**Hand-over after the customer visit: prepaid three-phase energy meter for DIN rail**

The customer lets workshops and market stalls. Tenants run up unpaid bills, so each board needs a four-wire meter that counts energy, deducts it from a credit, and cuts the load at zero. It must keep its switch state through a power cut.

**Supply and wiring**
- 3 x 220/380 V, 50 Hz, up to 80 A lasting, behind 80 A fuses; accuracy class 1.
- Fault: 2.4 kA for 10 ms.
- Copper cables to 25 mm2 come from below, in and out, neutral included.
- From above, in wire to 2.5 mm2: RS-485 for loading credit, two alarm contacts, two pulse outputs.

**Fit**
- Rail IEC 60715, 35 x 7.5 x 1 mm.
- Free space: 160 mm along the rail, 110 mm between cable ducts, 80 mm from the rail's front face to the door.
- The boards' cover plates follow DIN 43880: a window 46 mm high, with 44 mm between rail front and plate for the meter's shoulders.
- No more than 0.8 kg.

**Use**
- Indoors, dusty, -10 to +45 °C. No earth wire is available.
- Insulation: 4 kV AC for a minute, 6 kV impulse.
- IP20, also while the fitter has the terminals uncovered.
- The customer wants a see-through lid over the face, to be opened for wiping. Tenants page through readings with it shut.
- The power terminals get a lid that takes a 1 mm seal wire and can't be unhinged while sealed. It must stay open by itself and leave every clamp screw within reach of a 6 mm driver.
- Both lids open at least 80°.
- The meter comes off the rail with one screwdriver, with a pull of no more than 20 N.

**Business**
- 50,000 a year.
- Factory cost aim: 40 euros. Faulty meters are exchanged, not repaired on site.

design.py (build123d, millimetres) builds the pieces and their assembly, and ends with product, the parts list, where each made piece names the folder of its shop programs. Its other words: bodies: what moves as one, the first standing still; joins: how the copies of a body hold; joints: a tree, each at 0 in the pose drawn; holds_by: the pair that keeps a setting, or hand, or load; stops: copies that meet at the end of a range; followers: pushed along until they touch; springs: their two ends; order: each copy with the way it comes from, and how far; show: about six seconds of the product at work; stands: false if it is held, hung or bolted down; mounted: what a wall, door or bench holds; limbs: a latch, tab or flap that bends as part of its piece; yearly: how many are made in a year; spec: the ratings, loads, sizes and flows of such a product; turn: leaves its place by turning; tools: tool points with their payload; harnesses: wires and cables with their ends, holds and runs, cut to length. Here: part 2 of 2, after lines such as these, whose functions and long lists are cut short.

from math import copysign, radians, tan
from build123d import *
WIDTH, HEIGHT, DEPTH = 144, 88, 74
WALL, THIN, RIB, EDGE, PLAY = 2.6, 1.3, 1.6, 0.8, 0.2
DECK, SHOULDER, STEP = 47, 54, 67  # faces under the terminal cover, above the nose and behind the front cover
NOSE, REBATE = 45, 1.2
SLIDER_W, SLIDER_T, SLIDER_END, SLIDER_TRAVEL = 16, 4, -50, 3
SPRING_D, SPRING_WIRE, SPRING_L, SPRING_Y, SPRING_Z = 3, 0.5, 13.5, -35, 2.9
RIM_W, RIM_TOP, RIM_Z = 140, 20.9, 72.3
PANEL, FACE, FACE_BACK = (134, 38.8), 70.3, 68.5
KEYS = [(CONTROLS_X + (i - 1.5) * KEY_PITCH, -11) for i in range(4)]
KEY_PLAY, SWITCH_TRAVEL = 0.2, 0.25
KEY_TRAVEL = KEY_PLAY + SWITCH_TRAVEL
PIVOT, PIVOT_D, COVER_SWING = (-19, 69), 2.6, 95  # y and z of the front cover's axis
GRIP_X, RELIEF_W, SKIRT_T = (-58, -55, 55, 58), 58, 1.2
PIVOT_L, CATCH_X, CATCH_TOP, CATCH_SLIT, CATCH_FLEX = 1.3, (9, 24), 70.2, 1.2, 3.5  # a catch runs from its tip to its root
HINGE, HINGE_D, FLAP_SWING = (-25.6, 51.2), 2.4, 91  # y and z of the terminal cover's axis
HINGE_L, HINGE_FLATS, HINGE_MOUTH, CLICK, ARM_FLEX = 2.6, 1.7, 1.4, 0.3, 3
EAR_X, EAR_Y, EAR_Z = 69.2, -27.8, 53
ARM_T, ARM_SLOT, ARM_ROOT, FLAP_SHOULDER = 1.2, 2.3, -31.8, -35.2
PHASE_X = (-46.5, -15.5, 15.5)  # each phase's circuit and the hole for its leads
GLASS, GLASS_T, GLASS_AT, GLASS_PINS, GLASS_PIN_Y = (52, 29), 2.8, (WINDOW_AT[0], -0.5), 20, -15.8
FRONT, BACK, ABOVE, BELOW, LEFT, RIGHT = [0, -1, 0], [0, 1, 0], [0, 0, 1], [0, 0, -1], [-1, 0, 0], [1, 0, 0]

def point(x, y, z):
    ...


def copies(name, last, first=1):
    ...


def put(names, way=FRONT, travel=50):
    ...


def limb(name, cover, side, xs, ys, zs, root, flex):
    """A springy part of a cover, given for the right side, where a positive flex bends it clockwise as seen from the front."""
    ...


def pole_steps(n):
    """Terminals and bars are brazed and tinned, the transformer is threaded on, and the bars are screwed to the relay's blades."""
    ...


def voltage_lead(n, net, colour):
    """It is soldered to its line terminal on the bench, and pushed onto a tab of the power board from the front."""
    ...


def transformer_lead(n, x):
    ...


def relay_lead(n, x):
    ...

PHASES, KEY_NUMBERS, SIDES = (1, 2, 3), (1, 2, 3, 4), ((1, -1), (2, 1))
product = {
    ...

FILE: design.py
    "joins": [
        # laps that are silver-brazed by torch, before any plastic is near
        *[[f"Phase bar-{n}", f"Terminal-{n}", "solder"] for n in range(1, 7)],
        *[["Neutral link-1", name, "solder"] for name in copies("Terminal", 8, 7)],
        # silicone beds the relays, the transformers and the sheet on their ribs
        *[[name, "Base-1", "glue"] for name in (*copies("Relay", 3), *copies("Current transformer", 3), "Insulating sheet-1")],
        *[[name, "Power board-1", "solder"] for name in ("Alarm block clamps-1", "Bus block clamps-1", *copies("Header", 2))],
        *[[name, "Main board-1", "solder"] for name in (*copies("Display pin", GLASS_PINS), "Backlight-1", *copies("Socket", 2), *copies("LED", 5), *copies("Switch", 4))],
        ["Display-1", "Backlight-1", "glue"], ["Display window-1", "Case-1", "glue"],
        ["Front cover-1", "Case-1", "snap"], ["Terminal cover-1", "Case-1", "snap"], ["Rail slider-1", "Base-1", "snap"],
        ["Overlay-1", "Case-1", "glue"], ["Seal label-1", "Case-1", "glue"], ["Seal label-1", "Base-1", "glue"], ["Inspection sticker-1", "Base-1", "glue"],
    ],
    "joints": [
        {"name": "front cover", "type": "hinge", "on": "meter", "moves": "front cover", "at": point(0, *PIVOT), "axis": RIGHT, "range": [0, COVER_SWING],
         "holds_by": ["Front cover-1", "Case-1"]},
        {"name": "terminal cover", "type": "hinge", "on": "meter", "moves": "terminal cover", "at": point(0, *HINGE), "axis": LEFT, "range": [0, FLAP_SWING],
         "holds_by": ["Terminal cover-1", "Case-1"]},
        {"name": "latch", "type": "slide", "on": "meter", "moves": "slider", "at": point(0, SPRING_Y, SPRING_Z), "axis": BELOW, "range": [0, SLIDER_TRAVEL]},
        # the switch's dome returns the key by its own travel; the rest is free play
        *[{"name": f"{name} {n}", "type": "slide", "on": "meter", "moves": f"{name} {n}", "at": point(*KEYS[n - 1], FACE), "axis": BACK, "range": [0, travel]}
          for name, travel in (("key", KEY_TRAVEL), ("switch", SWITCH_TRAVEL)) for n in KEY_NUMBERS],
    ],
    # the front cover's catches ride over the detents, and the terminal cover's arms over the ridges
    "limbs": [*[limb(f"catch {n}", "Front cover-1", side, (CATCH_X[0] - 0.5, CATCH_X[1] - 0.8), (RIM_TOP, NOSE), (STEP, CATCH_TOP + 1), (CATCH_X[1], (NOSE - SKIRT_T) / 2), CATCH_FLEX) for n, side in SIDES],
              *[limb(f"arm {n}", "Terminal cover-1", side, (EAR_X - 2, EAR_X + 1), (ARM_ROOT, 0), (DECK, DEPTH), (EAR_X - PLAY - ARM_T / 2, ARM_ROOT), -ARM_FLEX) for n, side in SIDES]],
    "followers": [*[{"joint": f"{name} {n}", "between": [f"{name} {n}", "Case-1"], "toward": -1} for name in ("catch", "arm") for n, _ in SIDES],
                  *[{"joint": f"switch {n}", "between": [f"Switch button-{n}", f"Key-{n}"], "toward": -1} for n in KEY_NUMBERS]],
    "stops": [
        *[{"joint": "front cover", "at": end, "between": ["Front cover-1", "Case-1"]} for end in (0, COVER_SWING)],
        *[{"joint": "terminal cover", "at": end, "between": ["Terminal cover-1", "Case-1"]} for end in (0, FLAP_SWING)],
        *[{"joint": "latch", "at": end, "between": ["Rail slider-1", "Base-1"]} for end in (0, SLIDER_TRAVEL)],
        *[{"joint": f"key {n}", "at": 0, "between": [f"Key-{n}", "Case-1"]} for n in KEY_NUMBERS],
        *[{"joint": f"key {n}", "at": KEY_TRAVEL, "between": [f"Key-{n}", f"Switch button-{n}"]} for n in KEY_NUMBERS],
        *[{"joint": f"switch {n}", "at": SWITCH_TRAVEL, "between": [f"Switch button-{n}", f"Switch-{n}"]} for n in KEY_NUMBERS],
    ],
    "springs": [{"copy": "Slider spring-1", "from": ["meter", point(0, SPRING_Y, SPRING_Z)], "to": ["slider", point(0, SPRING_Y + SPRING_L, SPRING_Z)]}],
    "harnesses": [voltage_lead(1, "L1", "brown"), voltage_lead(2, "L2", "black"), voltage_lead(3, "L3", "grey"), voltage_lead(4, "N>GND", "blue"),
                  *[lead(n, x) for n, x in zip(PHASES, PHASE_X) for lead in (transformer_lead, relay_lead)]],
    "order": [
        {"put": ["Base-1"]},
        {"group": "latch", "steps": [{"put": ["Rail slider-1"]}, put("Slider spring-1")]},
        {"put": ["@latch"], "path": [[0, 0, 19], [0, 10, 0]]},  # in from behind above the lips, then down until the barbs catch
        *[pole_steps(n) for n in PHASES],
        {"group": "neutral", "steps": [{"put": ["Neutral link-1"]}, put(copies("Terminal", 8, 7), BELOW)]},
        *[put(f"@pole {n}") for n in PHASES], put("@neutral"), put(copies("Clamp screw", 8)),
        put("Insulating sheet-1"),
        {"group": "power board", "steps": [{"put": ["Power board-1"]}, put(["Alarm block-1", "Alarm block clamps-1"]), put(["Bus block-1", "Bus block clamps-1"]),
                                           put(copies("Header", 2))]},
        put("@power board"), put(copies("Power board screw", 4)),
        {"group": "main board", "steps": [{"put": ["Main board-1"]}, put(copies("Socket", 2), BACK), put(copies("LED", 5)),
                                          *[put([f"Switch-{n}", f"Switch button-{n}"]) for n in KEY_NUMBERS],
                                          put("Backlight-1"), put(["Display-1", *copies("Display pin", GLASS_PINS)])]},
        {"group": "front", "steps": [{"put": ["Case-1"]}, put("Display window-1"), put("Overlay-1"), put(copies("Key", 4), BACK),
                                     put("@main board", BACK), put(copies("Main board screw", 5), BACK)]},
        put("@front"), put(copies("Case screw", 4)),
        {**put("Terminal cover-1"), "turn": {"at": point(0, *HINGE), "axis": LEFT, "angle": 90}},  # it is pushed on open, and then shut
        put("Front cover-1"), put("Inspection sticker-1", LEFT), put("Seal label-1", LEFT),
    ],
    "show": [
        {"light": True, "seconds": 0.6},
        {"move": {"key 3": KEY_TRAVEL}, "seconds": 0.3}, {"move": {"key 3": 0}, "seconds": 0.3},
        {"move": {"front cover": COVER_SWING}, "seconds": 1},
        {"move": {"front cover": 0}, "seconds": 1},
        {"move": {"terminal cover": 90}, "seconds": 1}, {"move": {"terminal cover": 0}, "seconds": 1},
        {"move": {"latch": SLIDER_TRAVEL}, "seconds": 0.4}, {"move": {"latch": 0}, "seconds": 0.4},
    ],
    "stands": False,
    "mounted": ["Base-1"],
    "spec": {"mates": [["Base-1", "DIN foot"]],
             "swap": {"pull": FRONT, "grip": "Case-1", "release": "latch", "live": False, "tools": True},  # the lower edge swings out first, then the meter lifts off its hooks
             "volts": 380, "amps": 80, "hz": 50, "ka": 2.4, "bil_kv": 6, "watts": 2, "watts_lost": 15, "cooling": "AN", "ip": 20, "grams": 700},
}
